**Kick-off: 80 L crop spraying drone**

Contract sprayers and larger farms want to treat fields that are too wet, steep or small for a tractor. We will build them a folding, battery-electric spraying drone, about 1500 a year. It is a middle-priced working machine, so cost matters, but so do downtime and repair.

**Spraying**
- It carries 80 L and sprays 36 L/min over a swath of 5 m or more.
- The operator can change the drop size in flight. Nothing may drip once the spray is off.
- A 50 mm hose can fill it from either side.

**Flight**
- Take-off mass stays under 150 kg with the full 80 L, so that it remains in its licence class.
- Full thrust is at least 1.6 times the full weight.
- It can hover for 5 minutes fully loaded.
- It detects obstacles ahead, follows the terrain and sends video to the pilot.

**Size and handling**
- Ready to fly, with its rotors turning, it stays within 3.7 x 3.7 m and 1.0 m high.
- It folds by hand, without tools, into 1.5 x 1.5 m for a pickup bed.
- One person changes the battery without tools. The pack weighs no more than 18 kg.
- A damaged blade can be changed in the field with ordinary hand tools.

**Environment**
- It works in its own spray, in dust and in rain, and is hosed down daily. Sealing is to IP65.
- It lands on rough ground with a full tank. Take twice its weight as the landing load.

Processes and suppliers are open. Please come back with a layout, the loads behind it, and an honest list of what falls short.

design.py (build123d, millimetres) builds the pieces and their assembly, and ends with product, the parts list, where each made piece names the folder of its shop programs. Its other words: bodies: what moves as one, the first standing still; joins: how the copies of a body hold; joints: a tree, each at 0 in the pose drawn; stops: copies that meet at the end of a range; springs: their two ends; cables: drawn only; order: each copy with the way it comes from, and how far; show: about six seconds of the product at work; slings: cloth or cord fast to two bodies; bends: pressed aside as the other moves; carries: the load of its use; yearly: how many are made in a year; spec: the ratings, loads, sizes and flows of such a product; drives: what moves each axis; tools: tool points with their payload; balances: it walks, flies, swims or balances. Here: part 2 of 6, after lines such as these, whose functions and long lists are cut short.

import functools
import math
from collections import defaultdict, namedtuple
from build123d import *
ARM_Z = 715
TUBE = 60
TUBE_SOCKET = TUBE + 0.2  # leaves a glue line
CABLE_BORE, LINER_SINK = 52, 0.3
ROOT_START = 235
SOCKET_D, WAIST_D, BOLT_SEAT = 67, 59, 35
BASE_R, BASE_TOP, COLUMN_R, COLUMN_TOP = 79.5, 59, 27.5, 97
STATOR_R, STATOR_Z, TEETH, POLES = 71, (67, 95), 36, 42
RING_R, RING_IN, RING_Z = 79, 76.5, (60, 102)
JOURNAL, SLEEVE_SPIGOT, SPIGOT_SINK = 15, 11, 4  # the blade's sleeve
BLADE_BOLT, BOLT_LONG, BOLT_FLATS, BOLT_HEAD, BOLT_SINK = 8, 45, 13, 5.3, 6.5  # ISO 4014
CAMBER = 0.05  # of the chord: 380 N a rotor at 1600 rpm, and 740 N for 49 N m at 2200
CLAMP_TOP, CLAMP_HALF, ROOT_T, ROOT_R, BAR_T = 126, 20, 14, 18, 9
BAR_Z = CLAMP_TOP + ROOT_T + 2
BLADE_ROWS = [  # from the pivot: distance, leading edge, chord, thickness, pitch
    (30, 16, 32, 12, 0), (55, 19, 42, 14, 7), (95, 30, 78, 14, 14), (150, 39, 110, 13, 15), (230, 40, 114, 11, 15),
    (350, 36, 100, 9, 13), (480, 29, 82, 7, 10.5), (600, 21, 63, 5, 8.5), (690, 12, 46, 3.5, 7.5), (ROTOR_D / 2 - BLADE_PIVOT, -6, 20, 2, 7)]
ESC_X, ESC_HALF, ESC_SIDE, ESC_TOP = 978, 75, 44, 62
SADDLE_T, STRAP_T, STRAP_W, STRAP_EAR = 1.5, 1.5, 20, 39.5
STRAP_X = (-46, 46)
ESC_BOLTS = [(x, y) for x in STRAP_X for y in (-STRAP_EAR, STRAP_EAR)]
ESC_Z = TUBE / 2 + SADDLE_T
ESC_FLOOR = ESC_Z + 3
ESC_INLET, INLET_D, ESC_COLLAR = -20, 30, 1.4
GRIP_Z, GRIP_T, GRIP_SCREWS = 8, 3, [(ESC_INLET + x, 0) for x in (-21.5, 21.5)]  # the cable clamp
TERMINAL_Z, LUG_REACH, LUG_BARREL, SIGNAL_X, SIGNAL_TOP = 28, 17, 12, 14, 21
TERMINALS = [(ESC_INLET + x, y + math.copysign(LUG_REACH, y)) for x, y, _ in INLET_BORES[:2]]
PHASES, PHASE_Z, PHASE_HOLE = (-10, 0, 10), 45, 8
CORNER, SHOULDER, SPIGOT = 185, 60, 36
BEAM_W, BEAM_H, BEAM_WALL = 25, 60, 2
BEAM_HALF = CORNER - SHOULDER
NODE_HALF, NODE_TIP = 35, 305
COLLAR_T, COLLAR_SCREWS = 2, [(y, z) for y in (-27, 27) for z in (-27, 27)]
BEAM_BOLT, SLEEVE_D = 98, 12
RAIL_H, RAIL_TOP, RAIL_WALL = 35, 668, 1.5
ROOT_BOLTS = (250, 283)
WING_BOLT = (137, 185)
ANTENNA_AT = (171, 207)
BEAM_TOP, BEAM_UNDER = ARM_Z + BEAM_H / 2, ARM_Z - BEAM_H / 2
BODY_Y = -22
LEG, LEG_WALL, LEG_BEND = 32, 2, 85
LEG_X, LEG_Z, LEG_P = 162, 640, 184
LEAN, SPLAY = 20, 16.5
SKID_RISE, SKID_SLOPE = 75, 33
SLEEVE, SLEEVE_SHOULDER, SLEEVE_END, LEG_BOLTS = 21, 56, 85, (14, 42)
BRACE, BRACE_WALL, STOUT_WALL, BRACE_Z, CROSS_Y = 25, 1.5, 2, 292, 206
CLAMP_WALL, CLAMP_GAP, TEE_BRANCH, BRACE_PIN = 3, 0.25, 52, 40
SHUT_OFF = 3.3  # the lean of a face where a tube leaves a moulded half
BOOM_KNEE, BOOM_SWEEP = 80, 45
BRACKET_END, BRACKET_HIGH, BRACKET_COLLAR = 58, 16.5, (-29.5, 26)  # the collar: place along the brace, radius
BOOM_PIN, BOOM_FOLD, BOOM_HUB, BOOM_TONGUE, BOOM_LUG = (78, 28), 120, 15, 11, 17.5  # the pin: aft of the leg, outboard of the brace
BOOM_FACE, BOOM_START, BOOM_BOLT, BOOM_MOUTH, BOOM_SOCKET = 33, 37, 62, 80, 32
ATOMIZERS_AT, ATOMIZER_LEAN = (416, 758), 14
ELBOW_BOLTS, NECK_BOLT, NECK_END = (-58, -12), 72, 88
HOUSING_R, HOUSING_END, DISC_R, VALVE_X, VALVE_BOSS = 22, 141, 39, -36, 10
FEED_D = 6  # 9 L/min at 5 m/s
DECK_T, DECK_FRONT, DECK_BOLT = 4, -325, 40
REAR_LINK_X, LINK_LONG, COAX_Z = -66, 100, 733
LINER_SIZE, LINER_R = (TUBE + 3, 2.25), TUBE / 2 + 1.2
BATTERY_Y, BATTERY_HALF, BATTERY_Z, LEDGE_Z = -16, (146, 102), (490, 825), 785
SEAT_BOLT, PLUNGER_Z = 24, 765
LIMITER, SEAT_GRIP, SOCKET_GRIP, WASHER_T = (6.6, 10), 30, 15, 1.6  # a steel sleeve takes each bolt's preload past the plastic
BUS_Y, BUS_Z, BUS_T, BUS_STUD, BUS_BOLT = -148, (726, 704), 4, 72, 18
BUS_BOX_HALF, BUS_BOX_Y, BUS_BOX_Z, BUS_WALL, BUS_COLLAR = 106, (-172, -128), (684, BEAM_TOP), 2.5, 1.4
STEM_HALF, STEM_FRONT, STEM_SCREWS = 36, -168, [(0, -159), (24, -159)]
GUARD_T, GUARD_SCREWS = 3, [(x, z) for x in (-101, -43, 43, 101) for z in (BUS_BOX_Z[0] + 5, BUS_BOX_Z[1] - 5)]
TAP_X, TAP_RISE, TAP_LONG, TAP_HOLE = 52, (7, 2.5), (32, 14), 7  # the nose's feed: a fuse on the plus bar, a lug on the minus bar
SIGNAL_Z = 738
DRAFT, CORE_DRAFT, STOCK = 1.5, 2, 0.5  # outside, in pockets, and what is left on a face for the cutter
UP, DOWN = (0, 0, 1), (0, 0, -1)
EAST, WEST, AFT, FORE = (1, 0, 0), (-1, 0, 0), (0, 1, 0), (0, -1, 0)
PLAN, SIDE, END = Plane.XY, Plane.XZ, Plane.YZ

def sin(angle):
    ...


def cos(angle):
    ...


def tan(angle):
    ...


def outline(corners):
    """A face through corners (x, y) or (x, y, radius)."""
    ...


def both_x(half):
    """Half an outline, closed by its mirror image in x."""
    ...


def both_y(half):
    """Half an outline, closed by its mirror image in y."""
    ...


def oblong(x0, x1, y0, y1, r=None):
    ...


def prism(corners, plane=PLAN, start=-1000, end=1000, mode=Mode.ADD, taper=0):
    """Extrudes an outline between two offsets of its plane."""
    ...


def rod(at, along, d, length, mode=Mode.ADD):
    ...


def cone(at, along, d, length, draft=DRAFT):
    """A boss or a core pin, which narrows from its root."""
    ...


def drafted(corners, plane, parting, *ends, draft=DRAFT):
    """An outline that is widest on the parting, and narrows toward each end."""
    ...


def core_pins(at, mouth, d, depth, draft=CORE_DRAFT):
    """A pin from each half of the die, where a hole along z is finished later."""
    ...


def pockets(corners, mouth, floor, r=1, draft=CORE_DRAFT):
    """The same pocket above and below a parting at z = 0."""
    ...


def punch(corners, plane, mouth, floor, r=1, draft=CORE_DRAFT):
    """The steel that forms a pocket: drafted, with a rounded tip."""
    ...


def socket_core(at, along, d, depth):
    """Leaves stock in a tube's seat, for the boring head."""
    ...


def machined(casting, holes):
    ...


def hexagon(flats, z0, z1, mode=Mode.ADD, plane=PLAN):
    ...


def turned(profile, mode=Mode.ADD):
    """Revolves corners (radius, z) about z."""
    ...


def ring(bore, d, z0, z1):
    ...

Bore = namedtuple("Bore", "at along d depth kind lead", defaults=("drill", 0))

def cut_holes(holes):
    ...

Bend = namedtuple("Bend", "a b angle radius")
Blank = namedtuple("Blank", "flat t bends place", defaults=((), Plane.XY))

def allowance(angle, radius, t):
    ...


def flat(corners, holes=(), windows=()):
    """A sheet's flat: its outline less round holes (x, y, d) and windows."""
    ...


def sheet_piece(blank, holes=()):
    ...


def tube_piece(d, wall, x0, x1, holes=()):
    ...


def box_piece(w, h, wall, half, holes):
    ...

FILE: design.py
def sleeve_end(shoulder, long):
    """A spigot of the blade's sleeve, from its end to the journal."""
    r, way = SLEEVE_SPIGOT / 2 - 0.01, math.copysign(0.4, long)
    return [(r - 0.4, shoulder + long), (r, shoulder + long - way), (r, shoulder), (JOURNAL / 2 - 0.03, shoulder)]


BLADE_SLEEVE_ENDS, BLADE_SLEEVE_BORE = (sleeve_end(0, 0.3 - SPIGOT_SINK), sleeve_end(BAR_Z - CLAMP_TOP, BAR_T - 0.5)), BLADE_BOLT + 0.4


def make_blade_sleeve():
    """The nut's 10 kN go through its shoulders (140 MPa) and leave blade and washers 0.1 of play. Its spigots take the blade's pull of 6.3 kN in double shear (80 MPa)."""
    lower, upper = BLADE_SLEEVE_ENDS
    with BuildPart() as part:
        turned([(BLADE_SLEEVE_BORE / 2, lower[0][1]), *lower, *upper[::-1], (BLADE_SLEEVE_BORE / 2, upper[0][1])])
    return part.part


@functools.cache
def make_blade(hand=1):
    """A carbon blade that turns anticlockwise (hand 1) or clockwise."""
    sections = []
    for x, lead, chord, thick, pitch in BLADE_ROWS:
        def point(s, lift):
            y, z = lead - s * chord, thick * lift + CAMBER * chord * min(1, (x - 30) / 120) * math.sin(math.pi * s)
            return Vector(x, hand * (y * cos(pitch) - z * sin(pitch)), y * sin(pitch) + z * cos(pitch) - (x - 30) / 150)
        foil = [(1, 0.04), (0.7, 0.3), (0.35, 0.5), (0.1, 0.37), (0, 0), (0.1, -0.37), (0.35, -0.5), (0.7, -0.3), (1, -0.04)]
        points = [point(*p) for p in foil]
        sections.append(Wire([Edge.make_spline(points, parameters=list(range(len(foil)))), Edge.make_line(points[-1], points[0])]))
    with BuildPart() as part:
        prism(both_y([(-ROOT_R, ROOT_R, ROOT_R), (44, ROOT_R, 4)]), PLAN, -ROOT_T / 2 + 0.05, ROOT_T / 2 - 0.05)
        add(Solid.make_loft(sections))
        rod((0, 0, -ROOT_T), UP, JOURNAL, 2 * ROOT_T, Mode.SUBTRACT)
    return part.part


def make_stator():
    with BuildPart() as part:
        with BuildSketch(PLAN.offset(STATOR_Z[0])):
            Circle(49)
            Circle(COLUMN_R + 0.02, mode=Mode.SUBTRACT)
            with PolarLocations(0, TEETH):
                add(outline(both_y([(47, 2.5), (68, 2.5), (68, 4.8), (STATOR_R, 4.6)])))
        extrude(amount=STATOR_Z[1] - STATOR_Z[0])
        with BuildSketch(PLAN.offset(STATOR_Z[0] - 5)):
            with PolarLocations(0, TEETH):
                add(outline(both_y([(50, 3.9), (67, 5.3)])))
        extrude(amount=STATOR_Z[1] - STATOR_Z[0] + 10)
    return part.part


def make_magnets():
    with BuildPart() as part:
        with BuildSketch(PLAN.offset(STATOR_Z[0])):
            Circle(RING_IN - 0.03)
            Circle(RING_IN - 0.8, mode=Mode.SUBTRACT)
            with PolarLocations(0, POLES):
                add(outline(oblong(STATOR_R + 0.8, RING_IN - 0.5, -4.5, 4.5)))
        extrude(amount=STATOR_Z[1] - STATOR_Z[0])
    return part.part


# ---------------------------------------------------------------- speed controller
ESC_PARTING, ESC_NOSE, ESC_FINS = ESC_TOP - 4, ESC_HALF + 16, (5.5, 16.5, 27.5, 60)
ESC_CASE_HOLES = [
    *[Bore((x, y, ESC_TOP + ESC_COLLAR), DOWN, 4, 11, "blind tap") for x, y in ESC_BOLTS],
    *[Bore((x, y, ESC_Z), UP, 4, 10, "blind tap") for x, y in ESC_BOLTS],
    *[Bore((x, y, ESC_FLOOR + GRIP_Z), DOWN, 4, 6.5, "blind tap") for x, y in GRIP_SCREWS],
    *[Bore((ESC_NOSE, y, PHASE_Z), WEST, PHASE_HOLE, 21) for y in PHASES]]
ESC_ROOM = oblong(3 - ESC_HALF, ESC_HALF - 3, -33, 33, 8)


def case_rooms():
    return [punch(ESC_ROOM, PLAN, ESC_TOP, ESC_FLOOR), punch(oblong(ESC_HALF + 2, ESC_NOSE - 3, -14, 14, 3), PLAN, ESC_PARTING, PHASE_Z + 7, draft=4)]


def case_cores():
    return [cone((ESC_NOSE, y, PHASE_Z), WEST, PHASE_HOLE - 2 * STOCK, 17, 2.5) for y in PHASES]


@functools.cache
def case_casting():
    with BuildPart() as part:
        drafted(oblong(-ESC_HALF, ESC_HALF, -ESC_SIDE, ESC_SIDE, 10), PLAN, ESC_PARTING, ESC_TOP, draft=3)
        drafted(oblong(-ESC_HALF, ESC_HALF, -35.5, 35.5, 10.5), PLAN, ESC_PARTING, ESC_Z)
        for x, half in [*((side * x, 1.9) for x in ESC_FINS for side in (1, -1)), *((x, 5) for x in STRAP_X)]:
            drafted(oblong(x - half, x + half, -ESC_SIDE, ESC_SIDE, half - 0.1 if half < 2 else 4), PLAN, ESC_PARTING, ESC_Z, draft=1.8 if half < 2 else 1)
        drafted(oblong(ESC_HALF - 2, ESC_NOSE + 3, -17.5, 17.5), PLAN, ESC_PARTING, PHASE_Z - 7)
        prism(oblong(ESC_NOSE, ESC_NOSE + 4, -20, 20), mode=Mode.SUBTRACT)
        add([*case_rooms(), *case_cores()], mode=Mode.SUBTRACT)
        add([cone((x, y, ESC_TOP), UP, 6.7, ESC_COLLAR, 3) for x, y in ESC_BOLTS])
        add([cone((x, y, ESC_FLOOR), UP, 9, GRIP_Z, CORE_DRAFT) for x, y in GRIP_SCREWS])
        add(cone((ESC_INLET, 0, ESC_Z), UP, INLET_D + 0.1, ESC_FLOOR - ESC_Z, 1), mode=Mode.SUBTRACT)
    return part.part


def make_controller_case():
    """The controller's heat sink; the lid lands on four collars, which set the gasket's squeeze."""
    return machined(case_casting(), ESC_CASE_HOLES)


ESC_RIM = oblong(-ESC_HALF, ESC_HALF, -ESC_SIDE - 1, ESC_SIDE + 1, 10)


def controller_gasket_blank():
    return Blank(flat(ESC_RIM, [(x, y, 7) for x, y in ESC_BOLTS], [ESC_ROOM]), 2)


def make_controller_gasket():
    return sheet_piece(controller_gasket_blank())


def controller_lid_form(inset=0):
    with BuildPart() as part:
        for (x, y, r, high), draft in (((70, 33, 9, 13), 8), ((17, 17, 7, 24), 2)):
            add(punch(oblong(inset - x, x - inset, inset - y, y - inset, r - inset), PLAN, 0, high - inset, 3.4 - inset, draft))
        fillet(part.faces().filter_by(PLAN).sort_by(Axis.Z)[1].inner_wires()[0].edges(), 1.2 + inset)
        if not inset:
            prism(ESC_RIM, PLAN, 0, 2.5, taper=2)
            fillet(part.faces().filter_by(PLAN).sort_by(Axis.Z)[1].inner_wires()[0].edges(), 1)
            for x in (-56, -44, -32, 32, 44, 56):
                prism(oblong(x - 1, x + 1, -24, 24), PLAN, 13, 14.5, taper=5)
    return part.part


def make_controller_lid():
    with BuildPart() as part:
        add(controller_lid_form())
        add(controller_lid_form(2.2), mode=Mode.SUBTRACT)
        cut_holes([Bore((x, y, 0), UP, 4.5, 2.5) for x, y in ESC_BOLTS])
    return part.part


def controller_saddle_blank():
    """Lies between tube and case; its pierced skirts guard the straps."""
    t, edge = SADDLE_T, 48 + allowance(90, 2, SADDLE_T) / 2
    vents = [(x, side * (edge + y), 3.5) for side in (1, -1) for x in range(-14, 41, 6) for y in (11, 17, 23)]
    windows = [oblong(-44, -26, side * (edge + 18) - 8, side * (edge + 18) + 8, 2) for side in (1, -1)]
    holes = [*vents, *[(x, y, 4.5) for x, y in ESC_BOLTS], (ESC_INLET, 0, INLET_D)]
    bends = [Bend((-56, edge), (56, edge), -90, 2), Bend((56, -edge), (-56, -edge), -90, 2)]
    return Blank(flat(oblong(-56, 56, -edge - 35, edge + 35, 3), holes, windows), t, bends)


def make_controller_saddle():
    return sheet_piece(controller_saddle_blank())


STRAP_GAP, LAMP_GAP = 0.15, 0.5  # the controller's straps land on its saddle; the lamp's keep a slit, so that it can be aimed


def strap_blank(r, gap):
    """A U round the tube's underside, with its ears on top."""
    t = STRAP_T
    curve, knee, leg = allowance(180, r, t), allowance(90, t, t), r - gap - 2 * t
    ear = STRAP_EAR - r - 2 * t
    first, second = ear + knee / 2, ear + knee * 1.5 + 2 * leg + curve
    far = second + knee / 2 + ear
    lines = [(second, -90, t), ((first + second) / 2, 180, r), (first, -90, t)]
    place = Plane((0, -STRAP_EAR, r - gap - t), x_dir=(1, 0, 0), z_dir=UP)
    return Blank(flat(oblong(-STRAP_W / 2, STRAP_W / 2, -6.5, far + 6.5, 2), [(0, 0, 4.5), (0, far, 4.5)]), t, [Bend((-STRAP_W / 2, y), (STRAP_W / 2, y), a, radius) for y, a, radius in lines], place)


def make_controller_strap():
    return sheet_piece(strap_blank(TUBE / 2, STRAP_GAP))


def make_lamp_strap():
    return sheet_piece(strap_blank(LINER_R, LAMP_GAP))


def make_lamp_liner():
    """A rubber band under the lamp's strap; it grips the tube and takes up the shaking."""
    return tube_piece(*LINER_SIZE, -STRAP_W / 2, STRAP_W / 2)


def gland_nose(play=0):
    """Round the three leads, with 1 of rubber between them and the clamp."""
    return both_y([(-8 - play, 11.5 + play, 5.4 + play), (3 + play, 11.5 + play, 5.4 + play), (3 + play, 3 + play, 1), (10.5 + play, 3 + play, 2.9 + play)])


def cable_clamp_blank():
    """Drives the gland into its cone, which seals and grips the leads; a pull on them wedges it tighter. It lands on the case's two bosses."""
    corners = both_y(both_x([(26.5, 5, 4), (8, 16.5, 10)])[::-1])
    return Blank(flat(corners, [(x - ESC_INLET, y, 4.5) for x, y in GRIP_SCREWS], [gland_nose(0.2)]), GRIP_T)


def make_cable_clamp():
    return sheet_piece(cable_clamp_blank())


def make_power_stage():
    """Metal-core board with its transistors and capacitors. Two copper posts beside the inlet take the supply's lugs, a keyed socket the signal plug, and three screw terminals the phase leads."""
    with BuildPart() as part:
        prism(oblong(-66, 66, -31, 31, 6), PLAN, 0, 2)
        rod((ESC_INLET, 0, 0), UP, INLET_D + 4, 2, Mode.SUBTRACT)
        prism(oblong(GRIP_SCREWS[0][0] - 5, GRIP_SCREWS[1][0] + 5, -5, 5, 4.5), PLAN, 0, 2, Mode.SUBTRACT)
        for x, y in TERMINALS:
            prism(oblong(x - 6, x + 6, y - 5.5, y + 5.5, 1), PLAN, 2, TERMINAL_Z)
        cut_holes([Bore((x, y, TERMINAL_Z), DOWN, 6, 13, "pocket") for x, y in TERMINALS])
        prism(oblong(SIGNAL_X - 4, SIGNAL_X + 4, -4.5, 4.5), PLAN, 2, 12)
        prism([(SIGNAL_X + x, y) for x, y in plug_nose(0.05)], PLAN, 4, 12, Mode.SUBTRACT)
        prism([(4.5, 9.5), (5.2, 9.5), (5.2, 10), (4.5, 11.5)], END, SIGNAL_X - 1.5, SIGNAL_X + 1.5)
        with Locations((37, 0, 3)):
            with GridLocations(12, 15, 3, 4):
                Box(10, 12, 2.4)
        with Locations((-56.5, 0, 14)):
            with GridLocations(0, 19, 1, 3):
                Cylinder(9, 25)
        with Locations((60, 0, 8)):
            with GridLocations(0, PHASES[2], 1, 3):
                Box(6, 8, 13)
        for y in PHASES:
            rod((60, y, 14), UP, 5.5, 4)
            hexagon(2.5, 16, 18, Mode.SUBTRACT, Plane((60, y, 0)))
    return part.part


def plug_nose(play=0):
    return both_x([(3 + play, 3.5 + play), (3 + play, -2), (1.5, -3.5 - play)])


def make_controller_plug():
    """Ends an arm's signal lead. It enters by 8, and its latch hooks under the socket's ramp."""
    with BuildPart() as part:
        prism(plug_nose(), PLAN, 4.2, 12)
        prism(oblong(-4, 4, -4.5, 4.5), PLAN, 12, SIGNAL_TOP)
        prism([(4.5, SIGNAL_TOP), (6.2, SIGNAL_TOP), (6.2, 7.5), (5.5, 7.5), (4.7, 9), (4.7, 9.45), (5.3, 9.45), (5.3, SIGNAL_TOP - 1.5), (4.5, SIGNAL_TOP - 1.5)], END, -2, 2)
    return part.part


def make_angled_lug():
    with BuildPart() as part:
        prism(oblong(-6, LUG_REACH, -6, 6, 3), PLAN, 0, 2)
        rod((LUG_REACH, 0, 2), DOWN, 8.5, LUG_BARREL + 2)
        rod((0, 0, 0), UP, 6.4, 2, Mode.SUBTRACT)
    return part.part


# ---------------------------------------------------------------- frame
def from_corner(x, y, z=0):
    """A point of the frame's rear left quarter, seen from its corner node."""
    return (x - CORNER, y - CORNER, z)


def in_node(x, y, z=0):
    """The same point in the node's own axes, whose x runs along the arm."""
    return tuple(Vector(from_corner(x, y, z)).rotate(Axis.Z, -45))


NODE_R, PLUG_HALF, PLUG_HIGH = CORNER / cos(45), BEAM_W / 2 - BEAM_WALL - 0.15, BEAM_H / 2 - BEAM_WALL - 0.15
NODE_THROAT = in_node(BEAM_HALF + 8, CORNER - PLUG_HALF)
NODE_FACE, NODE_FLANGE, PLUG_END, PLUG_CORNER, THROAT_R = NODE_TIP - NODE_R, 6, BEAM_HALF - SPIGOT, 5, 29
NODE_HOLES = [
    Bore((NODE_FACE, 0, 0), WEST, TUBE_SOCKET, NODE_TIP - ROOT_START, "seat", 0.8),
    *[Bore((r - NODE_R, 0, NODE_HALF), DOWN, 6.6, 2 * NODE_HALF) for r in ROOT_BOLTS],
    *[Bore(in_node(*p, NODE_HALF), DOWN, 6.6, 2 * NODE_HALF) for p in (WING_BOLT, WING_BOLT[::-1])],
    *[Bore(in_node(*p, NODE_HALF), DOWN, 6, 9, "blind tap") for p in (ANTENNA_AT, ANTENNA_AT[::-1])],
    *[Bore(in_node(*p, PLUG_HIGH), DOWN, 6.6, 2 * PLUG_HIGH) for p in ((BEAM_BOLT, CORNER), (CORNER, BEAM_BOLT))],
    *[Bore((NODE_FACE, y, z), WEST, 4, NODE_FLANGE, "tap") for y, z in COLLAR_SCREWS]]


def node_cores():
    """The root tube's seat, and the cable way."""
    throat = NODE_THROAT[0]
    return [socket_core((NODE_FACE, 0, 0), WEST, TUBE_SOCKET, NODE_TIP - ROOT_START), cone((throat, 0, 0), EAST, CABLE_BORE, ROOT_START - NODE_R - throat + STOCK, CORE_DRAFT)]


@functools.cache
def node_casting():
    wing = lambda corners, hand=1: [(u, hand * v, *r) for x, y, *r in corners for u, v, _ in [in_node(x, CORNER + y)]]
    plug = [(PLUG_END + 3, -PLUG_HALF), (PLUG_END, 3 - PLUG_HALF), (PLUG_END, PLUG_HALF - PLUG_CORNER), (PLUG_END + PLUG_CORNER, PLUG_HALF),
            (WING_BOLT[0], PLUG_HALF, 6), (WING_BOLT[0] + 7, PLUG_HALF - 3, 6)]
    throat, room, step = NODE_THROAT[0], PLUG_HALF - 3, ROOT_START - NODE_R - 3
    with BuildPart() as part:
        drafted(both_y([(throat + 0.5, NODE_THROAT[1] - 0.5, 3), *wing(plug), ((PLUG_HALF - 3) / cos(45) - 22, 22, 3)]), PLAN, 0, NODE_HALF, -NODE_HALF, draft=0.8)
        pockets(both_y([(throat + 3.5, 28, 2.5), (-28, 28, 2), (-27, 33.5, 2), (-13.5, 20, 3)]), NODE_HALF, 15)
        for hand in (1, -1):
            pockets(wing(oblong(BEAM_BOLT + 5.5, WING_BOLT[0] - 5.5, -room, room, 3), hand), NODE_HALF, 2, draft=1.8)
            for side in (1, -1):
                prism(wing(oblong(PLUG_END - 3, BEAM_HALF + 0.13, -BEAM_W, BEAM_W), hand), PLAN, side * NODE_HALF, side * PLUG_HIGH, Mode.SUBTRACT, 1)
        revolve(outline([(throat, 0), (throat, THROAT_R), (step - 1, THROAT_R), (step + 2, SOCKET_D / 2 - 0.5), (NODE_FACE, SOCKET_D / 2 - 0.5), (NODE_FACE, 0)]), Axis.X)
        drafted(oblong(NODE_FACE - NODE_FLANGE, NODE_FACE + 3, -NODE_HALF, NODE_HALF, 1), PLAN, 0, NODE_HALF, -NODE_HALF, draft=0.8)
        split(bisect_by=END.offset(NODE_FACE), keep=Keep.BOTTOM)
        add([cone((r - NODE_R, 0, 0), way, 17, NODE_HALF) for r in ROOT_BOLTS for way in (UP, DOWN)])
        for turn in (1, -1):
            add(cone(in_node(*ANTENNA_AT[::turn]), UP, 14, NODE_HALF))
            add([cone(in_node(*ANTENNA_AT[::turn], NODE_HALF), DOWN, 4.8, 13, 2.5), *core_pins(in_node(*WING_BOLT[::turn]), NODE_HALF, 6.4, NODE_HALF - 1, 1.6),
                 *core_pins(in_node(*(BEAM_BOLT, CORNER)[::turn]), PLUG_HIGH, 6.4, PLUG_HIGH - 1, 1.8)], mode=Mode.SUBTRACT)
        add(node_cores(), mode=Mode.SUBTRACT)
    return part.part


def make_corner_node():
    """Takes a root tube, and plugs into two beams, which stop on its shoulders; all three are bonded and bolted."""
    return machined(node_casting(), NODE_HOLES)


def root_collar_blank():
    """Covers the mouth of the root tube's glue line."""
    return Blank(flat(oblong(-NODE_HALF, NODE_HALF, -NODE_HALF, NODE_HALF, 5), [(0, 0, TUBE + 0.5), *[(y, z, 4.5) for y, z in COLLAR_SCREWS]]), COLLAR_T, (), END)


def make_root_collar():
    return sheet_piece(root_collar_blank())


def sleeve_holes(places, h, side):
    """A sleeve passes the wall on this side and bears on the other, so that its bolt can't crush the section."""
    return [Bore((x, 0, side * h / 2), (0, 0, -side), d, depth) for x in places for d, depth in ((6.6, h), (SLEEVE_D + 0.2, 6))]


PLUG_HOLES = [Bore((side * BEAM_BOLT, 0, BEAM_H / 2), DOWN, 6.6, BEAM_H) for side in (1, -1)]
SIDE_BEAM_HOLES = [*PLUG_HOLES, *sleeve_holes((BATTERY_Y - SEAT_BOLT, BATTERY_Y + SEAT_BOLT), BEAM_H, -1)]
CROSS_BEAM_HOLES = [*PLUG_HOLES, *sleeve_holes((-DECK_BOLT, DECK_BOLT), BEAM_H, -1)]
RAIL_HOLES = [*sleeve_holes((-BEAM_BOLT, BEAM_BOLT), RAIL_H, 1),
              *[Bore((REAR_LINK_X, 0, RAIL_H / 2), DOWN, d, depth) for d, depth in ((4.5, RAIL_H), (8.5, 6))]]  # for the rear antenna's screw; drains the other three rails
RAIL_HALF, RAIL_FLOOR = BEAM_HALF - 5, RAIL_TOP - RAIL_H + RAIL_WALL
RAIL_SPACER_SIZE, BEAM_SLEEVE_SIZE = (7, SLEEVE_D, BEAM_UNDER - RAIL_FLOOR), (7, SLEEVE_D, BEAM_H - BEAM_WALL)


def make_side_beam():
    return box_piece(BEAM_W, BEAM_H, BEAM_WALL, BEAM_HALF, SIDE_BEAM_HOLES)


def make_cross_beam():
    return box_piece(BEAM_W, BEAM_H, BEAM_WALL, BEAM_HALF, CROSS_BEAM_HOLES)


def make_lower_rail():
    return box_piece(BEAM_W, RAIL_H, RAIL_WALL, RAIL_HALF, RAIL_HOLES)


def make_rail_spacer():
    return ring(*RAIL_SPACER_SIZE[:2], 0, RAIL_SPACER_SIZE[2])


def make_beam_sleeve():
    return ring(*BEAM_SLEEVE_SIZE[:2], 0, BEAM_SLEEVE_SIZE[2])


SEAT_H, GUIDE_X, GUIDE_HALF = LEDGE_Z - BEAM_TOP, 160, 12
GUIDE_LOW, GUIDE_WIDE, GUIDE_FLOOR, DUCT_FLOOR = -78, 19, GUIDE_X + 0.5 - CORNER, -22.2
SEAT_HOLES = [*[Bore((0, y, SEAT_H), DOWN, LIMITER[1] + 0.2, SEAT_H) for y in (-SEAT_BOLT, SEAT_BOLT)], *[Bore((0, y, SEAT_H), DOWN, 14, SEAT_H - SEAT_GRIP, "pocket") for y in (-SEAT_BOLT, SEAT_BOLT)],
              Bore((BEAM_W / 2, 0, PLUNGER_Z - BEAM_TOP), (-1, 0, 0), 12, BEAM_W / 2 - GUIDE_FLOOR, "tap")]


def make_battery_seat():
    """Carries the battery's ledge and holds the latch. A flared slot guides the battery's rib over 104, and the rear arm's leads lie in ducts behind it."""
    inner, back, slot = BATTERY_HALF[0] + 0.5 - CORNER, -BEAM_W / 2 - 0.1, GUIDE_HALF + 0.25
    with BuildPart() as part:
        prism(both_y([(BEAM_W / 2, 35, 6), (-16, 35, 10), (inner, 24, 2)]), PLAN, 0, SEAT_H)
        prism(oblong(inner + 3.5, back, -GUIDE_WIDE, GUIDE_WIDE), PLAN, GUIDE_LOW, 0)
        prism(both_x([(slot, GUIDE_LOW), (slot, SEAT_H - 14), (slot + 7, SEAT_H)]), END, inner, GUIDE_FLOOR, Mode.SUBTRACT)
        for low, high in ((BUS_Z[1] - 5.5, BUS_Z[1] + 5.5), (BUS_Z[0] - 5.5, SIGNAL_Z + 3)):
            prism(oblong(DUCT_FLOOR, back, low - BEAM_TOP, high - BEAM_TOP), SIDE, mode=Mode.SUBTRACT)
        cut_holes(SEAT_HOLES)
    return part.part


BUS_FACE, BUS_MIDDLE, BUS_FLOOR = BUS_Y - BUS_T / 2, sum(BUS_Z) / 2, BUS_BOX_Z[0] + BUS_WALL + 0.15
BUS_BAR_HOLES = [Bore((-TAP_X, 0, BUS_T), DOWN, 4, BUS_T, "tap")]
TAP_OUTLETS = [(side * TAP_X, BUS_FACE + BUS_T + rise) for side, rise in zip((-1, 1), TAP_RISE)]


def bus_bar_blank():
    return Blank(flat(oblong(-BUS_STUD - 10, BUS_STUD + 10, -9, 9, 4), [(x, 0, 6.6) for x in (-BUS_STUD, -BUS_BOLT, BUS_BOLT, BUS_STUD)]), BUS_T)


def make_bus_bar():
    return sheet_piece(bus_bar_blank(), BUS_BAR_HOLES)


def bus_outline(inset_x=0, inset_z=0):
    return oblong(inset_x - BUS_BOX_HALF, BUS_BOX_HALF - inset_x, BUS_BOX_Z[0] + inset_z, BUS_BOX_Z[1] - inset_z, 2 if inset_x else 4)


def bus_port(grow=0):
    return oblong(-13 - grow, 13 + grow, -18 - grow, 18 + grow, 7 + grow)


def bus_room():
    (front, rear), (low, top) = BUS_BOX_Y, BUS_BOX_Z
    with BuildPart() as room:
        add(punch(bus_outline(BUS_WALL - 0.2, BUS_WALL - 0.2), SIDE, -rear, -front - BUS_WALL, 1.2, 0.5))
        for x, z in GUARD_SCREWS:
            wide, out = (3.8, 3.8) if abs(x) < TAP_X else (3.8, 8), math.copysign(1, z - BUS_MIDDLE)
            prism(oblong(x - math.copysign(wide[0] + 0.4, x), x + math.copysign(wide[1] + 0.4, x), z - out * 4, z + out * 9, 3), SIDE, -front, -rear, Mode.SUBTRACT, 0.5)
    return room.part


def bus_windows():
    """What the four slides form: above, below, and at each end."""
    (front, rear), (low, top) = BUS_BOX_Y, BUS_BOX_Z
    flutes = lambda face, depth: [punch(oblong(x - 1.9, x + 1.9, front + BUS_WALL, rear - 11, 1.5), PLAN, face, face + depth, 0.8, 1) for x, z in GUARD_SCREWS if abs(z - face) < 10]
    port = [(y + BUS_Y, z + BUS_MIDDLE, r) for y, z, r in bus_port()]
    return [[punch(oblong(-STEM_HALF - 0.4, STEM_HALF + 0.4, STEM_FRONT - 0.4, BUS_FACE + 0.4), PLAN, top, top - BUS_WALL - 0.5, 0, 1), *flutes(top, -6)],
            [*[cone((x, y, low), UP, d, BUS_WALL + 0.5, 0.5) for points, d in ((STEM_SCREWS, 4.5), (TAP_OUTLETS, TAP_HOLE)) for x, y in points], *flutes(low, 6)],
            *[[punch(port, END, side * BUS_BOX_HALF, side * (BUS_BOX_HALF - BUS_WALL - 0.5), 0, 0.5)] for side in (1, -1)]]


def bus_pins():
    return [cone((x, BUS_BOX_Y[1] + BUS_COLLAR, z), FORE, 2.55, 8.5, 0.5) for x, z in GUARD_SCREWS]


def make_bus_box():
    """Shuts in bars, studs and lugs. It is sealed under the socket, whose stem stands in it; its guard lands on collars, which set the gasket's squeeze."""
    front, rear = BUS_BOX_Y
    with BuildPart() as part:
        prism(bus_outline(), SIDE, -rear, -front)
        add([bus_room(), *sum(bus_windows(), [])], mode=Mode.SUBTRACT)
        add([cone((x, rear, z), AFT, 5.4, BUS_COLLAR, 1) for x, z in GUARD_SCREWS])
        add(bus_pins(), mode=Mode.SUBTRACT)
    return part.part


def bus_gasket_blank():
    return Blank(flat(bus_outline(), [(x, z, 5.6) for x, z in GUARD_SCREWS], [bus_outline(8.5, 9.5)]), 2)


def make_bus_gasket():
    return sheet_piece(bus_gasket_blank())


def bus_guard_blank():
    """The bus box's lid."""
    return Blank(flat(bus_outline(), [(x, z, 3.4) for x, z in GUARD_SCREWS]), GUARD_T)


def make_bus_guard():
    return sheet_piece(bus_guard_blank())


# ---------------------------------------------------------------- landing gear
LEG_WAY = Vector(sin(LEAN) * cos(SPLAY), sin(SPLAY), -cos(LEAN) * cos(SPLAY))
LEG_NORMAL = Vector(cos(LEAN), 0, sin(LEAN))
SOCKET_BOLTS = [WING_BOLT, *[(r * cos(45), r * sin(45)) for r in ROOT_BOLTS]]
SOCKET_FLANGE, SOCKET_PAD, LEG_STUB, SOCKET_EDGE = 5, 9, 4, 123
SOCKET_PLANS = {-1: [(SOCKET_EDGE, 124), (166, 124), (214, 192), (214, 214), (188, 214), (SOCKET_EDGE, 196)], 1: [(SOCKET_EDGE, 168), (184, 164), (214, 190), (214, 214), (160, 220), (SOCKET_EDGE, 218)]}  # rear, front


def socket_plane(shift, hand=1):
    """A socket's own axes, seen from its node: z runs up the leg. shift moves the sleeve outward along y."""
    flip = lambda v: Vector(hand * v.X, v.Y, v.Z)
    return Plane(flip(Vector(from_corner(LEG_X, LEG_P + shift, LEG_Z - ARM_Z))), x_dir=flip(LEG_NORMAL) * hand, z_dir=-flip(LEG_WAY))

def socket_deck(shift, hand=1):
    """The node's underside, in the socket's axes."""
    return Plane(socket_plane(shift, hand).location.inverse() * Pos(0, 0, -NODE_HALF))


def on_deck(shift, hand, x, y, z=0):
    return socket_deck(shift, hand).from_local_coords((hand * (x - CORNER), y - CORNER, z))


def leg_socket_holes(shift, hand=1):
    return [Bore((0, 0, -SLEEVE_END), UP, LEG + 0.25, SLEEVE_END + LEG_STUB, "sunk", 0.8), *[Bore((SLEEVE, 0, -s), WEST, 6.6, 2 * SLEEVE) for s in LEG_BOLTS],
            *[Bore(on_deck(shift, hand, *p), -socket_deck(shift, hand).z_dir, 6, SOCKET_PAD + 2.5, "blind tap") for p in SOCKET_BOLTS]]


def socket_seats(side):
    """Flats for the heads and nuts of the two cross bolts."""
    return [Solid.make_cone(6.5, 7, 4, Plane((side * SLEEVE, 0, -s), z_dir=(side, 0, 0))) for s in LEG_BOLTS]


def in_neck(at):
    return math.hypot(at.X, at.Y) < SLEEVE


def socket_pillars(shift, hand):
    """A tapped hole that falls in the neck has a hollow pillar under it: the hole, and a plane whose x runs out toward it."""
    return [(h, Plane((0, 0, 0), x_dir=(h.at.X, h.at.Y, 0), z_dir=UP)) for h in leg_socket_holes(shift, hand)[-len(SOCKET_BOLTS):] if in_neck(h.at)]


def pillar_core(hole, plane):
    """Stands on the leg's core, and keeps clear of the slanted hole."""
    inward = plane.y_dir.cross(hole.along)
    with BuildPart() as steel:
        prism(oblong(2.5, LEG, -6.2, 6.2, 3), plane, 0, hole.at.Z - 6.5, taper=1.5)
        add(cone((0, 0, 0), UP, LEG - 4.8, hole.at.Z, 1.3), mode=Mode.INTERSECT)
        split(bisect_by=Plane(hole.at + inward * 4.2, z_dir=inward))
    return steel.part


def socket_neck(shift, hand):
    with BuildPart() as steel:
        add(cone((0, 0, 64), DOWN, LEG + 4, 60 - LEG_STUB, 1.5))
        fillet(steel.edges().sort_by(Axis.Z)[0], 2)
        for hole, plane in socket_pillars(shift, hand):
            prism(oblong(-0.5, LEG, -8.8, 8.8, 5), plane, 0, 70, Mode.SUBTRACT, 1.5)
            add(cone(hole.at + plane.x_dir - Vector(0, 0, 3.5), UP, 2.6, 20, -3))
    return steel.part


def socket_ribs(pad):
    """From the sleeve to both sides of a pad."""
    long = math.hypot(pad.X, pad.Y)
    with BuildPart() as ribs:
        for y in (-6.5, 6.5):
            loft([PLAN.offset(z) * outline(oblong(0, long, y - half, y + half)) for z, half in ((-40, 0.9), (64, 2.4))], ruled=True)
        prism([(0, 64), (long, 64), (long, pad.Z + 5), (long - 7, pad.Z + 4), (LEG / 2, pad.Z - 17), (0, pad.Z - 17)], SIDE, mode=Mode.INTERSECT)
    return ribs.part.rotate(Axis.Z, math.degrees(math.atan2(pad.Y, pad.X)))


@functools.cache
def socket_casting(shift, hand):
    deck, plan = socket_deck(shift, hand), SOCKET_PLANS[math.copysign(1, shift)]
    face = deck * outline([(hand * (x - CORNER), y - CORNER, 7) for x, y in plan])
    pads = [on_deck(shift, hand, *p, -SOCKET_PAD) for p in SOCKET_BOLTS]
    with BuildPart() as part:
        add(Solid.make_loft([face.outer_wire(), face.outer_wire().offset_2d(-0.6).translate((0, 0, -SOCKET_FLANGE / deck.z_dir.Z))], True))
        add([cone((0, 0, 64), DOWN, LEG + 11, 64 + SLEEVE_END, 0.9), socket_ribs(pads[-1])])
        add([cone(at + Vector(0, 0, 14), DOWN, 14, 20, 3).split(deck.offset(-SOCKET_PAD)) for at in pads if not in_neck(at)])
        drafted(oblong(-SLEEVE - 1.8, SLEEVE + 1.8, -10, 10, 2), PLAN, 64, -SLEEVE_SHOULDER, draft=0.6)
        split(bisect_by=deck, keep=Keep.BOTTOM)
        add([socket_neck(shift, hand), socket_core((0, 0, -SLEEVE_END), UP, LEG, SLEEVE_END + LEG_STUB), *socket_seats(1), *socket_seats(-1)], mode=Mode.SUBTRACT)
        for pillar in socket_pillars(shift, hand):
            add(pillar_core(*pillar), mode=Mode.SUBTRACT)
    return part.part


def leg_socket(shift, hand=1):
    """A flange under the node, a cored neck, and a sleeve along the leg."""
    return machined(socket_casting(shift, hand), leg_socket_holes(shift, hand))


def make_rear_left_socket():
    return leg_socket(BODY_Y)


def make_rear_right_socket():
    return leg_socket(BODY_Y, -1)


def make_front_right_socket():
    return leg_socket(-BODY_Y)


def make_front_left_socket():
    return leg_socket(-BODY_Y, -1)


def leg_point(s):
    """A point of the leg frame's plane, s down the leg from its top."""
    return (LEG_P + s * sin(SPLAY), -s * cos(SPLAY))


FOOT_Q = -(LEG_Z - LEG / 2 - CLAMP_WALL) / cos(LEAN)
FOOT_P = LEG_P - (FOOT_Q + LEG_BEND) * tan(SPLAY) - LEG_BEND / cos(SPLAY)
LEG_STRAIGHT = LEG_STUB - (FOOT_Q + LEG_BEND * (1 + sin(SPLAY))) / cos(SPLAY)
SKID_RAMP = (SKID_RISE - 2 * LEG_BEND * (1 - cos(SKID_SLOPE))) / sin(SKID_SLOPE)
SKID_FLAT = 2 * (FOOT_P - 2 * LEG_BEND * sin(SKID_SLOPE) - SKID_RAMP * cos(SKID_SLOPE))
FOOT_TURN = 90 + SPLAY + SKID_SLOPE
LEG_MOVES = [(LEG_STRAIGHT, -FOOT_TURN), (SKID_RAMP, SKID_SLOPE), (SKID_FLAT, SKID_SLOPE), (SKID_RAMP, -FOOT_TURN), (LEG_STRAIGHT, 0)]
BRACE_Q = -(LEG_Z - BRACE_Z) / cos(LEAN)
BRACE_X, BRACE_P = LEG_X - BRACE_Q * sin(LEAN), LEG_P - BRACE_Q * tan(SPLAY)
LEG_HOLES = [Bore((side * p, q, LEG / 2), DOWN, 6.6, LEG) for side in (1, -1) for p, q in (*map(leg_point, LEG_BOLTS), (BRACE_P, BRACE_Q), (FOOT_P, FOOT_Q))]


def bent_tube(start, heading, moves, radius, d, wall, holes=()):
    """A tube in the xy plane; each move is a straight and then a bend, anticlockwise if positive."""
    at, edges = Vector(*start), []
    for length, turn in moves:
        way = Vector(cos(heading), sin(heading))
        edges.append(Edge.make_line(at, at + way * length))
        at += way * length
        if turn:
            centre = at + Vector(-way.Y, way.X) * math.copysign(radius, turn)
            edges.append(Edge.make_three_point_arc(*(centre + (at - centre).rotate(Axis.Z, turn * f) for f in (0, 0.5, 1))))
            at, heading = edges[-1] @ 1, heading + turn
    with BuildPart() as part:
        with BuildSketch(Plane(edges[0] @ 0, x_dir=UP, z_dir=edges[0] % 0)):
            Circle(d / 2)
            Circle(d / 2 - wall, mode=Mode.SUBTRACT)
        sweep(path=Wire(edges))
        cut_holes(holes)
    return part.part


def make_leg_frame():
    return bent_tube(leg_point(-LEG_STUB), SPLAY - 90, LEG_MOVES, LEG_BEND, LEG, LEG_WALL, LEG_HOLES)


BRACE_SHORT = 21
SIDE_BRACE_HALF, CROSS_BRACE_HALF = BRACE_P - BRACE_SHORT, BRACE_X - BRACE / 2 - 0.5


def pin_hole(x, hand):
    """Across a brace or spigot that lies along x, square to the leg frame's plane."""
    way = Vector(0, cos(LEAN), hand * sin(LEAN))
    return Bore(Vector(x, 0, 0) + way * BRACE / 2, -way, 4.5, BRACE)


SIDE_BRACE_HOLES = [pin_hole(side * (BRACE_P - BRACE_PIN), -1) for side in (1, -1)]


def make_side_brace():
    return tube_piece(BRACE, STOUT_WALL, -SIDE_BRACE_HALF, SIDE_BRACE_HALF, SIDE_BRACE_HOLES)


CROSS_PIN = 34
CROSS_BRACE_HOLES = [Bore((side * (BRACE_X - CROSS_PIN), 0, BRACE / 2), DOWN, 4.5, BRACE) for side in (1, -1)]


def make_cross_brace():
    return tube_piece(BRACE, BRACE_WALL, -CROSS_BRACE_HALF, CROSS_BRACE_HALF, CROSS_BRACE_HOLES)


# The branches of the split clamps: direction, length, tube; hand -1 gives the other half
def leg_tee(hand=1):
    return sorted([(90 - hand * SPLAY, 44, LEG), (270 - hand * SPLAY, 44, LEG), (90 - 90 * hand, TEE_BRANCH, BRACE)])


CROSS_TEE = [(0, 33, BRACE), (90, 46, BRACE), (180, 33, BRACE)]
NUT_POCKET = 2.5  # holds the nut that lies under the tank, where a spanner has no room


def clamp_ears(branches):
    """A bolt between each two branches, clear of both."""
    ears = []
    for (a, _, da), (b, _, db) in zip(branches, branches[1:] + branches[:1]):
        off_a, off_b, between = da / 2 + CLAMP_WALL + 7.5, db / 2 + CLAMP_WALL + 7.5, (b - a) % 360
        if between == 180:
            ears.append((off_a * cos(a + 90), off_a * sin(a + 90)))
        else:
            ears.append(((off_b * cos(a) + off_a * cos(b)) / sin(between), (off_b * sin(a) + off_a * sin(b)) / sin(between)))
    return ears


def clamp_pins(branches):
    """The bolts that pass through leg and brace, so that none can slip: x, y, size, height of the boss."""
    boss = BRACE / 2 + CLAMP_WALL + 1
    if branches == CROSS_TEE:
        return [(0, CROSS_PIN, 4, boss - 1)]
    return [(0, 0, 6, LEG / 2 + CLAMP_WALL + 1), *[(BRACE_PIN * round(cos(angle)), 0, 4, boss) for angle, _, d in branches if d == BRACE]]


def clamp_form(branches):
    web = outline(clamp_ears(branches)).outer_wire().offset_2d(8)
    with BuildPart() as part:
        extrude(PLAN.offset(CLAMP_GAP) * Face(web), amount=CLAMP_WALL, dir=UP)
        for angle, length, d in branches:
            way = Vector(cos(angle), sin(angle))
            shell = Solid.make_cylinder(d / 2 + CLAMP_WALL, length + 2, Plane((0, 0, 0), x_dir=DOWN, z_dir=way))
            add(shell.split(Plane(way * length, z_dir=way + Vector(0, 0, tan(SHUT_OFF))), Keep.BOTTOM))
        for x, y, d, high in clamp_pins(branches):
            add(Solid.make_cone(d + 1, d + 0.5, high, Plane((x, y, 0))))
            if branches == CROSS_TEE:
                add(Solid.make_cone(6.6, 6.1, high + NUT_POCKET, Plane((x, y, 0))))
                hexagon(7.25, high, high + NUT_POCKET, Mode.SUBTRACT, Plane((x, y, 0)))
        split(bisect_by=PLAN.offset(CLAMP_GAP))
    return part.part


def clamp_half(branches):
    with BuildPart() as part:
        add(clamp_form(branches))
        for angle, length, d in branches:
            add(Solid.make_cylinder(d / 2, length + 2, Plane((0, 0, 0), x_dir=DOWN, z_dir=(cos(angle), sin(angle), 0))), mode=Mode.SUBTRACT)
        cut_holes([Bore((x, y, 0), UP, 5.5, 5) for x, y in clamp_ears(branches)])
        for x, y, d, high in clamp_pins(branches):
            add(Solid.make_cone(d * 0.55 + 0.3, d * 0.55, high, Plane((x, y, 0))), mode=Mode.SUBTRACT)
    return part.part


def make_leg_tee_a():
    return clamp_half(leg_tee(1))


def make_leg_tee_b():
    return clamp_half(leg_tee(-1))


# The rear leg's bracket; x runs aft along the brace, and the other half is its mirror image
BRACKET_BRANCHES = [(90 + SPLAY, 34, LEG), (180, TEE_BRANCH, BRACE), (270 + SPLAY, 58, LEG)]
BRACKET_EARS, BRACKET_SCREWS = [(-44, 23), (-18, -37)], [(51, 19), (51, -19.5), (25, 21)]
BRACKET_PINS = [(0, 0, 6, LEG / 2 + CLAMP_WALL + 1), *[(x, 0, 4, BRACKET_HIGH) for x in (-BRACE_PIN, BRACE_PIN)]]


def bracket_gusset(inset=0):
    """A hollow cheek round the hinge block's spigot, and a round collar on the brace."""
    (x, r), half = BRACKET_COLLAR, 6 - inset
    with BuildPart() as part:
        prism([(-4, 28 - inset, 4 - inset), (BRACKET_END - inset, 26 - inset, 7 - inset), (BRACKET_END - inset, inset - 26, 7 - inset), (42 - inset, inset - 28, 11 + inset), (34 - inset, inset - 50, 5 - inset), (14, inset - 50, 4 - inset)],
              PLAN, CLAMP_GAP, BRACKET_HIGH - inset, taper=SHUT_OFF)
        fillet(part.faces().sort_by(Axis.Z)[-1].edges(), 3.8 - inset)
        revolve(outline([(x - half, 0), (x - half + 1.5, r - inset, 3.8 - inset), (x + half - 1.5, r - inset, 3.8 - inset), (x + half, 0)]), Axis.X, 180)
    return part.part


@functools.cache
def bracket_form():
    with BuildPart() as part:
        add(bracket_gusset())
        drafted([(-53, 31, 7), (-53, -14, 4), (-23, -47, 8), (10, -47, 2), (0, 31, 2)], PLAN, CLAMP_GAP, CLAMP_GAP + CLAMP_WALL, draft=SHUT_OFF)
        for angle, length, d in BRACKET_BRANCHES:
            way = Vector(cos(angle), sin(angle))
            shell = Solid.make_cylinder(d / 2 + CLAMP_WALL, length + 4, Plane((0, 0, 0), x_dir=DOWN, z_dir=way))
            add(shell.split(Plane(way * (length + 1.5), z_dir=way + Vector(0, 0, tan(SHUT_OFF))), Keep.BOTTOM))
        add([Solid.make_cone(d + 1, d + 0.5, high, Plane((x, y, 0))) for x, y, d, high in BRACKET_PINS[:2]])
        split(bisect_by=PLAN.offset(CLAMP_GAP))
        ears = part.faces().filter_by(PLAN).filter_by_position(Axis.Z, CLAMP_WALL, CLAMP_WALL + 1).sort_by(SortBy.AREA)[-2:]
        walls = part.faces().filter_by(lambda face: face.bounding_box().max.Z > CLAMP_WALL + 1).edges()
        fillet([edge for edge in ears.edges() if edge in walls], 1.2)
    return part.part


@functools.cache
def make_boom_bracket_b():
    with BuildPart() as room:
        add(bracket_gusset(2.7))
        add(cone((BRACE_PIN, 0, BRACKET_HIGH), DOWN, 9, BRACKET_HIGH, 1), mode=Mode.SUBTRACT)
        for x, y in BRACKET_SCREWS:
            out = math.copysign(1, y)
            prism(oblong(x - 4.4, x + (14 if x > BRACE_PIN else 4.4), y - out * 4.4, y + out * 14, 4), PLAN, BRACKET_HIGH, 0, Mode.SUBTRACT, 0.7)
        prism(oblong(BRACKET_SCREWS[-1][0] - 1.3, BRACKET_SCREWS[-1][0] + 1.3, -17, 18), PLAN, BRACKET_HIGH, 0, Mode.SUBTRACT, 0.7)
    with BuildPart() as part:
        add(bracket_form())
        add(room.part, mode=Mode.SUBTRACT)
        for angle, length, d in (*BRACKET_BRANCHES, (0, BRACKET_END, BRACE)):
            add(Solid.make_cylinder(d / 2, length + 4, Plane((0, 0, 0), x_dir=DOWN, z_dir=(cos(angle), sin(angle), 0))), mode=Mode.SUBTRACT)
        cut_holes([Bore((x, y, 0), UP, 5.5, 5) for x, y in BRACKET_EARS])
        add([Solid.make_cone(d * 0.55 + 0.3, d * 0.55, high, Plane((x, y, 0))) for x, y, d, high in (*BRACKET_PINS, *((*p, 4, BRACKET_HIGH) for p in BRACKET_SCREWS))], mode=Mode.SUBTRACT)
    return part.part


def make_boom_bracket_a():
    return mirror(make_boom_bracket_b(), Plane.YZ)


def make_cross_tee():
    return clamp_half(CROSS_TEE)


FOOT_BOSS, FOOT_R, FOOT_HIGH = (0, 28), 22, 16


def foot_ring(d):
    return Solid.make_torus(LEG_BEND, d / 2, Plane((0, LEG_BEND, 0)))


def peg_core():
    return Solid.make_cone(1.4, 1.6, 5, Plane((0, 0, LEG / 2 - 1)))


def foot_form():
    with BuildPart() as part:
        add(foot_ring(LEG + 2 * CLAMP_WALL))
        prism([(-31, -25), (31, -25), (20, 30), (-20, 30)], PLAN, CLAMP_GAP, 25, Mode.INTERSECT, taper=SHUT_OFF)
        add(Solid.make_cone(FOOT_R, FOOT_R - 1, FOOT_HIGH - CLAMP_GAP, Plane((*FOOT_BOSS, CLAMP_GAP))))
    return part.part


def make_foot():
    """Half a wear shoe on the leg's lowest bend; its peg stands in a hole of the tube."""
    room, roof = FOOT_R - CLAMP_WALL, FOOT_HIGH - CLAMP_WALL
    with BuildPart() as hollow:
        turned([(5, 0), (room, 0), (room - 0.8, roof, 1.5), (5.3, roof, 1.5)])
    with BuildPart() as part:
        add(foot_form())
        add(Pos(*FOOT_BOSS) * hollow.part, mode=Mode.SUBTRACT)
        add(foot_ring(LEG), mode=Mode.SUBTRACT)
        add(Solid.make_cone(3, 3.25, 3.5, Plane((0, 0, LEG / 2 - 3))))
        add(peg_core(), mode=Mode.SUBTRACT)
        add(Solid.make_cone(3, 2.7, FOOT_HIGH, Plane((*FOOT_BOSS, 0))), mode=Mode.SUBTRACT)
    return part.part


# ---------------------------------------------------------------- booms and atomizers
# The hinge block's x runs aft along the brace and its y outboard; the root's x runs along the boom. Both are turned over for the other side
ROOT_PLANE = Plane((BOOM_KNEE, 0, 0), x_dir=(cos(BOOM_SWEEP), sin(BOOM_SWEEP), 0), z_dir=UP)
ROOT_PIN = tuple(ROOT_PLANE.to_local_coords(Vector(BOOM_PIN)))[:2]
BLOCK_GAP, BLOCK_BACK, BOOM_PIN_D, BOOM_END = BOOM_PIN[1] - BOOM_HUB - 0.3, BOOM_PIN[1] - BOOM_HUB - 36.5, 6, ATOMIZERS_AT[1] + 22
BLOCK_HOLES = [Bore((*BOOM_PIN, BOOM_LUG), DOWN, BOOM_PIN_D, 2 * BOOM_LUG, "ream", 0.3), Bore((BOOM_PIN[0], BLOCK_BACK, 0), AFT, 12, BLOCK_GAP - BLOCK_BACK, "tap"), *[pin_hole(BRACE_PIN, hand) for hand in (1, -1)]]
ROOT_HOLES = [Bore((BOOM_MOUTH, 0, 0), WEST, BRACE + 0.25, BOOM_MOUTH - BOOM_START, "sunk", 0.5), Bore((*ROOT_PIN, BOOM_TONGUE), DOWN, BOOM_PIN_D, 2 * BOOM_TONGUE, "ream", 0.3),
              Bore((BOOM_BOLT, 0, BOOM_SOCKET / 2), DOWN, 4.5, BOOM_SOCKET),
              *[Bore(Vector(ROOT_PIN) - Vector(cos(a), sin(a)) * BOOM_HUB, (cos(a), sin(a), 0), 8.1, 8, "blind") for a in (90 - BOOM_SWEEP, 90 - BOOM_SWEEP - BOOM_FOLD)]]  # the plunger's holes: spread and folded
BOOM_HOLES = [Bore((BOOM_BOLT, 0, BRACE / 2), DOWN, 4.5, BRACE), *[Bore((at + x, BRACE / 2, 0), FORE, 4.5, BRACE) for at in ATOMIZERS_AT for x in ELBOW_BOLTS]]


BLOCK_TOE = ROOT_PLANE.from_local_coords((BOOM_FACE, -15, 0))


def block_cores():
    """The spigot's hollow, the gap between the lugs, and the plunger's hole."""
    return [cone((BRACE_SHORT, 0, 0), EAST, BRACE - 6, BRACKET_END + 2 - BRACE_SHORT, 1.6), punch(oblong(BRACKET_END - 2, BLOCK_TOE.X + 3, -BOOM_TONGUE + 0.3, BOOM_TONGUE - 0.3), SIDE, -BOOM_PIN[1] - 14, -BLOCK_GAP - STOCK, 0),
            cone((BOOM_PIN[0], BLOCK_BACK, 0), AFT, 9.6, BLOCK_GAP - BLOCK_BACK - 2, CORE_DRAFT)]


@functools.cache
def block_casting():
    (x, y), near = BOOM_PIN, BRACKET_END + 2
    stop = lambda across: tuple(ROOT_PLANE.from_local_coords((BOOM_FACE, across, 0)))[:2]
    with BuildPart() as part:
        drafted([(near, -14, 3), (x + 16, -14, 3), (BLOCK_TOE.X, BLOCK_TOE.Y - 10, 2), (BLOCK_TOE.X, BLOCK_TOE.Y, 2), (*stop(6), 3), (x + 11, y + 2, 6), (x + 6, y + 11, 6), (x - 6, y + 11, 6), (near, y - 8, 8)], PLAN, 0, BOOM_LUG, -BOOM_LUG)
        for corners, floor in ((oblong(near + 3.5, x - 8.5, -10.5, 9, 2), 2), ([(x + 8.5, -10.5, 2), (x + 15, -10.5, 2), (x + 32, 4, 2), (x + 32, 9, 2), (x + 8.5, 9, 2)], 2), (oblong(x - 6, x + 6, -10.5, 9, 2), 9)):
            pockets(corners, BOOM_LUG, floor, 0.8, 2.3)
        rod((BRACE_SHORT, 0, 0), EAST, BRACE, near + 2 - BRACE_SHORT)
        rod((x, BLOCK_BACK, 0), AFT, 19, -11 - BLOCK_BACK)
        add(block_cores(), mode=Mode.SUBTRACT)
    return part.part


def make_hinge_block():
    """Its spigot is clamped and pinned in the leg's bracket. The boom swings between its lugs, stops on its slanted face, and is locked by the plunger in its back."""
    with BuildPart() as part:
        add(block_casting())
        prism(oblong(BLOCK_GAP, 60, -BOOM_TONGUE - 0.1, BOOM_TONGUE + 0.1), END, mode=Mode.SUBTRACT)
        cut_holes(BLOCK_HOLES)
    return part.part


def root_core():
    return socket_core((BOOM_MOUTH, 0, 0), WEST, BRACE, BOOM_MOUTH - BOOM_START)


@functools.cache
def root_casting():
    x, y = ROOT_PIN
    with BuildPart() as hollow:
        for side in (1, -1):
            add(cone((x, y, side * BOOM_TONGUE), (0, 0, -side), 2 * BOOM_HUB - 7.5, BOOM_TONGUE - 2, 3))
            add(punch([(x + 1, y - 8, 1), (BOOM_FACE - 2.5, 1, 1), (BOOM_FACE + 8, 13, 1), (x + 7, y + 4, 1)], PLAN, side * BOOM_TONGUE, side * 2, 0, 3))
            add(cone((x, y, 0), (0, 0, side), 13, BOOM_TONGUE, 3), mode=Mode.SUBTRACT)
    with BuildPart() as part:
        add([cone((x, y, 0), way, 2 * BOOM_HUB, BOOM_TONGUE) for way in (UP, DOWN)])
        drafted([(x - 4, y - 10), (BOOM_FACE - 3, -5), (BOOM_FACE + 3, -5), (BOOM_FACE + 20, 10), (x + 9, y + 9)], PLAN, 0, BOOM_TONGUE, -BOOM_TONGUE)
        add([hollow.part, *core_pins(ROOT_PIN, BOOM_TONGUE, BOOM_PIN_D - 2 * STOCK, BOOM_TONGUE - 1, 3)], mode=Mode.SUBTRACT)
        add([cone((BOOM_BOLT, 0, 0), way, 11, BOOM_SOCKET / 2) for way in (UP, DOWN)])
        revolve(outline([(BOOM_FACE, 0), (BOOM_FACE + 0.5, BOOM_SOCKET / 2 - 0.5, 1), (BOOM_MOUTH, BOOM_SOCKET / 2 - 0.5), (BOOM_MOUTH, 0)]), Axis.X)
        add(root_core(), mode=Mode.SUBTRACT)
    return part.part


def make_boom_root():
    """A socket for the boom, with a tongue whose hub has a hole for the plunger at each end of the fold."""
    return machined(root_casting(), ROOT_HOLES)


def make_boom():
    return tube_piece(BRACE, BRACE_WALL, BOOM_START, BOOM_END, BOOM_HOLES)


def on_neck(down, out=0):
    return (down * sin(ATOMIZER_LEAN) + out * cos(ATOMIZER_LEAN), out * sin(ATOMIZER_LEAN) - down * cos(ATOMIZER_LEAN))


ELBOW_LONG, ELBOW_HIGH = 78, BRACE / 2 + CLAMP_WALL
ELBOW_SCREWS = [*[(x, 0) for x in ELBOW_BOLTS], on_neck(NECK_BOLT)]
LEAD_NOTCH = (-30, -30)


def elbow_form(inset=0):
    corners = [(inset - ELBOW_LONG, 17 - inset), (inset - ELBOW_LONG, inset - 17), (-38 + inset * 0.6, inset - 17, 26 + inset), on_neck(NECK_END - inset, inset - 21), on_neck(NECK_END - inset, 21 - inset), (on_neck(-12, 21 - inset)[0], 17 - inset, 12 - inset)]
    with BuildPart() as part:
        prism(corners, PLAN, CLAMP_GAP, ELBOW_HIGH - 1.1 * inset, taper=SHUT_OFF)
        fillet(part.faces().sort_by(Axis.Z)[-1].edges(), 4.5 - inset)
        if not inset:
            prism([(*on_neck(down, out), 4) for down, out in ((18, -6), (18, 6), (60, 6), (60, -6))], PLAN, ELBOW_HIGH, ELBOW_HIGH - 1, Mode.SUBTRACT, taper=10)
            prism(oblong(ELBOW_BOLTS[0] + 7, ELBOW_BOLTS[1] - 7, -1.2, 1.2, 1), PLAN, ELBOW_HIGH, ELBOW_HIGH + 1.5, taper=10)
            with BuildPart() as collar:
                prism([on_neck(down, out) for down, out in oblong(NECK_END - 10.5, NECK_END - 5, -22.5, 22.5)], PLAN, CLAMP_GAP, ELBOW_HIGH + 1, taper=1.5)
                fillet(collar.faces().sort_by(Axis.Z)[-1].edges(), 1.8)
    return part.part


@functools.cache
def make_elbow_a():
    """Half a shell that bolts round the boom and the atomizer's spigot."""
    with BuildPart() as part:
        add(elbow_form())
        add(elbow_form(CLAMP_WALL), mode=Mode.SUBTRACT)
        rod((-90, 0, 0), (1, 0, 0), BRACE, 180, Mode.SUBTRACT)
        rod(on_neck(50), on_neck(1), BRACE, 50, Mode.SUBTRACT)
        rod((LEAD_NOTCH[0] - 12, LEAD_NOTCH[1], 0), (1, 0, 0), 7, 24, Mode.SUBTRACT)
        cut_holes([Bore((x, y, 0), UP, 4.5, ELBOW_HIGH) for x, y in ELBOW_SCREWS])
    return part.part


def make_elbow_b():
    return mirror(make_elbow_a(), Plane.YZ)


SPIGOT_TOP, MOTOR_LONG, SPRAY_MOTOR_D = -58, 42, 28
HOUSING_UPPER = [(BRACE / 2 - 0.8, SPIGOT_TOP), (BRACE / 2, SPIGOT_TOP - 0.8), (BRACE / 2, -NECK_END), (HOUSING_R - 1, -NECK_END), (HOUSING_R, -NECK_END - 1)]
HOUSING_BORE = [(SPRAY_MOTOR_D / 2 + 1, -HOUSING_END), (SPRAY_MOTOR_D / 2 + 0.5, 0.5 - HOUSING_END), (SPRAY_MOTOR_D / 2 + 0.5, -NECK_END - 6), (9.5, -NECK_END - 6), (9.5, SPIGOT_TOP)]
HOUSING_SCREWS, SPRAY_MOTOR_SCREWS = [(0, -18), (0, 18)], [(0, -9.5), (0, 9.5)]
HOUSING_HOLES = [Bore((0, BRACE / 2, -NECK_BOLT), (0, -1, 0), 4.5, BRACE), *[Bore((x, y, -HOUSING_END), UP, 3, 8, "blind tap") for x, y in HOUSING_SCREWS]]


def make_atomizer_housing():
    with BuildPart() as part:
        turned([*HOUSING_UPPER, (HOUSING_R, -HOUSING_END), *HOUSING_BORE])
        cut_holes(HOUSING_HOLES)
    return part.part


CAP_END, CAP_NOSE, FEED_X, FEED_Z = HOUSING_END + 13, VALVE_X - 17, -13, -HOUSING_END - 6.5
ATOMIZER_CAP_HOLES = [
    Bore((0, 0, -HOUSING_END), DOWN, 6, CAP_END - HOUSING_END),
    *[Bore((x, y, -HOUSING_END), DOWN, 3.4, CAP_END - HOUSING_END) for x, y in (*HOUSING_SCREWS, *SPRAY_MOTOR_SCREWS)],
    *[Bore((x, y, -CAP_END), UP, 6.2, 3, "pocket") for x, y in (*HOUSING_SCREWS, *SPRAY_MOTOR_SCREWS)],
    Bore((VALVE_X, 0, VALVE_BOSS - HOUSING_END), DOWN, 10, 12.5, "blind tap"),
    Bore((CAP_NOSE, 0, FEED_Z), (1, 0, 0), FEED_D, FEED_X - CAP_NOSE + 1, "blind"),
    Bore((CAP_NOSE, 0, FEED_Z), (1, 0, 0), 8, 10, "blind tap"),
    Bore((FEED_X, 0, -CAP_END), UP, FEED_D, CAP_END + FEED_Z, "blind")]


def make_atomizer_cap():
    """Carries motor and valve; a cross drilling leads the liquid to the middle of the disc, and cools the motor's face."""
    with BuildPart() as part:
        prism(both_y([(HOUSING_R + 0.5, HOUSING_R + 0.5, HOUSING_R + 0.5), (-10, HOUSING_R + 0.5, HOUSING_R), (CAP_NOSE, 7, 3)]), PLAN, -CAP_END, -HOUSING_END)
        rod((VALVE_X, 0, -HOUSING_END), UP, 20, VALVE_BOSS)
        cut_holes(ATOMIZER_CAP_HOLES)
    return part.part


DISC_TOP, DISC_END, DISC_SHAFT, DISC_TEETH = -CAP_END - 4, -CAP_END - 22, 5, 18
DISC_FACE = DISC_TOP - 4
DISC_UNDER = [(10, DISC_END), (11, DISC_END + 1), (11, DISC_END + 9), (24, DISC_END + 9), (DISC_R, DISC_FACE - 2)]
